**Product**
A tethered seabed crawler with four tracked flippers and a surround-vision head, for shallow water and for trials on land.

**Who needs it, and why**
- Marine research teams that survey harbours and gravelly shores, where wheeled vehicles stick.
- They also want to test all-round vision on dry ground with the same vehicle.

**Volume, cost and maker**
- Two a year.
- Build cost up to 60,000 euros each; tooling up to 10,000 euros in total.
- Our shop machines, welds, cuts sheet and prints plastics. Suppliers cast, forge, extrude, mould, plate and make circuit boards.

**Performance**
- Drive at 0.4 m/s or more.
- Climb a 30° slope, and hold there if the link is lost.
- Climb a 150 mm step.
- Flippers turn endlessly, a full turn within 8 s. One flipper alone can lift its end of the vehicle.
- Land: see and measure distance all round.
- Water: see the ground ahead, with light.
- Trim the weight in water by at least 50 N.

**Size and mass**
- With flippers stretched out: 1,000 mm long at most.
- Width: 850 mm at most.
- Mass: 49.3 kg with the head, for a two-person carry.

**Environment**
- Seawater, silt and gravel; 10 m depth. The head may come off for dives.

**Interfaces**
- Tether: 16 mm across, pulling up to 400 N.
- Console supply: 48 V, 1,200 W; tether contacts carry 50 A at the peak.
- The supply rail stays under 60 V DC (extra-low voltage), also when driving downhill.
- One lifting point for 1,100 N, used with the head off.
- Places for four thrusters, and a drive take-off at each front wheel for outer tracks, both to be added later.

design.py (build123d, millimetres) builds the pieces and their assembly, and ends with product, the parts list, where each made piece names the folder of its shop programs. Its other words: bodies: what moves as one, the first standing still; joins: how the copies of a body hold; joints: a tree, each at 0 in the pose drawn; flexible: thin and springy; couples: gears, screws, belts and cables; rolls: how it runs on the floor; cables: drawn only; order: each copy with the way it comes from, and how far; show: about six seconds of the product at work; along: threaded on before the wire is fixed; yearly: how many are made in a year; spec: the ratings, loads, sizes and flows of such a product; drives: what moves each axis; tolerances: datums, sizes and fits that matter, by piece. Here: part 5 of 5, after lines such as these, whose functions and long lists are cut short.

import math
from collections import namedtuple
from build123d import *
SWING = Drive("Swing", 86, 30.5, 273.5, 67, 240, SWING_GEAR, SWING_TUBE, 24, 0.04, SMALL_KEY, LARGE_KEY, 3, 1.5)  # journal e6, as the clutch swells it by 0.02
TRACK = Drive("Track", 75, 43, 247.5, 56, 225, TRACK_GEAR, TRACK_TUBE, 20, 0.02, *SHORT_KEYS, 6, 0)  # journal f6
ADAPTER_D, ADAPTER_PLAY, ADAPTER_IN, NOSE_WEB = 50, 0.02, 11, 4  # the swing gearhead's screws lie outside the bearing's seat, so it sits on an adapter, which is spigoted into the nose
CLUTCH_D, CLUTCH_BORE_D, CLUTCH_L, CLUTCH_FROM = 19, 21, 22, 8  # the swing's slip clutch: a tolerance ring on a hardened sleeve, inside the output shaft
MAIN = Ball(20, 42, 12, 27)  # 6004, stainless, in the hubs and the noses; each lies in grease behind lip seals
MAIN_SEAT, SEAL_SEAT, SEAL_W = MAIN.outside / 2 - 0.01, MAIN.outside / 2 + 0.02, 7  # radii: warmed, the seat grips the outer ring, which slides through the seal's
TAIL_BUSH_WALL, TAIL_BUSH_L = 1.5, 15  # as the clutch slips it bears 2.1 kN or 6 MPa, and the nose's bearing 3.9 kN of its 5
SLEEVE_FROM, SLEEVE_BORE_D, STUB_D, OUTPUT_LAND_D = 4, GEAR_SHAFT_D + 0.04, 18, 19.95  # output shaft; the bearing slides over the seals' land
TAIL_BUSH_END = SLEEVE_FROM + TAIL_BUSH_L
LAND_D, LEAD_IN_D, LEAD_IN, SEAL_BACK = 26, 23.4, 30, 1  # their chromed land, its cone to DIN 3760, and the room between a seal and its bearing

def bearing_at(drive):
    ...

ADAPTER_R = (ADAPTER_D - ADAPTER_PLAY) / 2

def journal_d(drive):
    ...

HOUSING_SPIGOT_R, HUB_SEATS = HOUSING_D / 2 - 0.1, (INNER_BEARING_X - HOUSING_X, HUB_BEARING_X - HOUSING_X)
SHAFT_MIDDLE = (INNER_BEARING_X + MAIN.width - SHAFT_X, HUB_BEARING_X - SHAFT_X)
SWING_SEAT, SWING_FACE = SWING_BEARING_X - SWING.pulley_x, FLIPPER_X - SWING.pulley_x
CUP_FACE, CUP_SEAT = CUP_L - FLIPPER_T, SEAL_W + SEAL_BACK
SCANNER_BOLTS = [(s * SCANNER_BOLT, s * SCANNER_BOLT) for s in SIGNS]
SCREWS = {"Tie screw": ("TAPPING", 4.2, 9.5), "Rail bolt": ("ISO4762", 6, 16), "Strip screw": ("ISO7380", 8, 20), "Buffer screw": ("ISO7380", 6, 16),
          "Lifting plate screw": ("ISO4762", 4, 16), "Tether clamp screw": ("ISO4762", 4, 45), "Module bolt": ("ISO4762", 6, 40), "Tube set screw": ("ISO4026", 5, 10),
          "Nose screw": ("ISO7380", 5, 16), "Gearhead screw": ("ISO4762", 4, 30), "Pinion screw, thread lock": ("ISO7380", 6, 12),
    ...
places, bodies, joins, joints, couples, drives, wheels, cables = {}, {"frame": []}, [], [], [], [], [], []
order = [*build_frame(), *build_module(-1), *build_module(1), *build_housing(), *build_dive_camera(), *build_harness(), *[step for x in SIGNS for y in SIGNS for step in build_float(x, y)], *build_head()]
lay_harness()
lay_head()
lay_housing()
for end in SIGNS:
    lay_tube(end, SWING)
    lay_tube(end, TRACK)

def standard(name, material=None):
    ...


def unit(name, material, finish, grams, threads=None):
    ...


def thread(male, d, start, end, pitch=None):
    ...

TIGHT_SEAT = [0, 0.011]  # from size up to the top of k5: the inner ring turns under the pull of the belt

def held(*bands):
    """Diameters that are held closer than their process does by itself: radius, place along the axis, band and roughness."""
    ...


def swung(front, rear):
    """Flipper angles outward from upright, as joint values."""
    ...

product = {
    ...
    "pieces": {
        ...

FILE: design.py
        "Rangefinder": unit("scanning laser rangefinder, 270 degrees, 12 V 8 W", "PC", "black plastic", 210, [thread(False, 3, (*at, 0), (*at, 7)) for at in SCANNER_BOLTS]),
        **{name: standard(f"{kind} {'' if kind == 'TAPPING' else 'M'}{d}x{length}") for name, (kind, d, length) in SCREWS.items()},
        # They lie dry and are tightened to 4.2 N m (M4) and 6 N m (M5): friction on the faces of gearhead and adapter carries the torque
        **{name: {"bought": "{} M{}x{} 12.9 thread lock".format(*SCREWS[name]), "material": "alloy steel 42CrMo4", "finish": "blackened steel"} for name in ("Gearhead screw", "Swing gearhead screw", "Adapter screw")},
    },
    "bodies": bodies,
    "joins": joins,
    "joints": joints,
    "couples": couples,
    "drives": drives,
    "rolls": {"along": [0, 1, 0], "wheels": wheels},
    "cables": cables,
    "order": order,
    "show": [{"move": {"roll": 300}, "seconds": 1.5}, {"move": swung(60, 90), "seconds": 1.5}, {"move": {"roll": 600}, "seconds": 1.5},
             {"move": swung(-90, -90), "seconds": 2}, {"move": {**swung(15, 15), "roll": 300}, "seconds": 1.5}],
    "tolerances": {"Hub housing": held(*[(MAIN_SEAT, z + MAIN.width / 2, "JS6", 0.8) for z in HUB_SEATS]),
                   "Swing pulley": held((MAIN_SEAT, SWING_SEAT + MAIN.width / 2, "JS6", 0.8)), "Bearing cup": held((MAIN_SEAT, CUP_SEAT + MAIN.width / 2, "JS6", 0.8)),
                   "Track shaft": held((MAIN.bore / 2, SHAFT_MIDDLE[0] / 2, "h5", 0.4), (MAIN.bore / 2, SHAFT_MIDDLE[1] + MAIN.width / 2, "h5", 0.4)),
                   "Swing nose": held((MAIN_SEAT, bearing_at(SWING) + MAIN.width / 2, "JS6", 0.8), (ADAPTER_D / 2, TAIL_BUSH_END - ADAPTER_IN / 2, "H7", 0.8)),
                   "Gearhead adapter": held((SWING.journal / 2 + TAIL_BUSH_WALL, SLEEVE_FROM + TAIL_BUSH_L / 2, "H7", 0.8), (ADAPTER_R, TAIL_BUSH_END - ADAPTER_IN / 2, "h7", 0.8)),
                   "Track nose": held((MAIN_SEAT, bearing_at(TRACK) + MAIN.width / 2, "JS6", 0.8), (TRACK.journal / 2 + TAIL_BUSH_WALL, SLEEVE_FROM + TAIL_BUSH_L / 2, "H7", 0.8)),
                   **{f"{drive.name} output shaft": held((journal_d(drive) / 2, SLEEVE_FROM + TAIL_BUSH_L / 2, "h6", 0.4), (MAIN.bore / 2, bearing_at(drive) + MAIN.width / 2, TIGHT_SEAT, 0.4),
                                                         (OUTPUT_LAND_D / 2, drive.nose_l - SEAL_W, "h8", 0.4)) for drive in (SWING, TRACK)},
                   "Clutch sleeve": held((CLUTCH_D / 2, CLUTCH_FROM + CLUTCH_L / 2, "h6", 0.4)),
                   **{name: held((LAND_D / 2, SEAL_W, "h8", 0.4)) for name in ("Seal sleeve", "Spacer sleeve")}},  # the seals' lands are plunge-ground, free of lead
    # The depth holds for the base with its dive camera and lamp. The head is for trials on land: it is not watertight, and comes off for a dive.
    "spec": {"grams": 49300, "volts": 48, "watts": 1200, "depth_m": 10, "use": "outdoor, wet",
             "loads": [{"joint": "rear left swing", "newton_metres": 60}, {"joint": "rear left track", "newton_metres": 10},
                       {"on": "Eye bolt-1", "newtons": 1100, "way": [0, 0, 1]}, {"on": "Eye bolt-1", "newtons": 400, "way": [0, -1, 0]}, {"on": "Tether clamp base-1", "newtons": 400, "way": [0, -1, 0]}]},
}
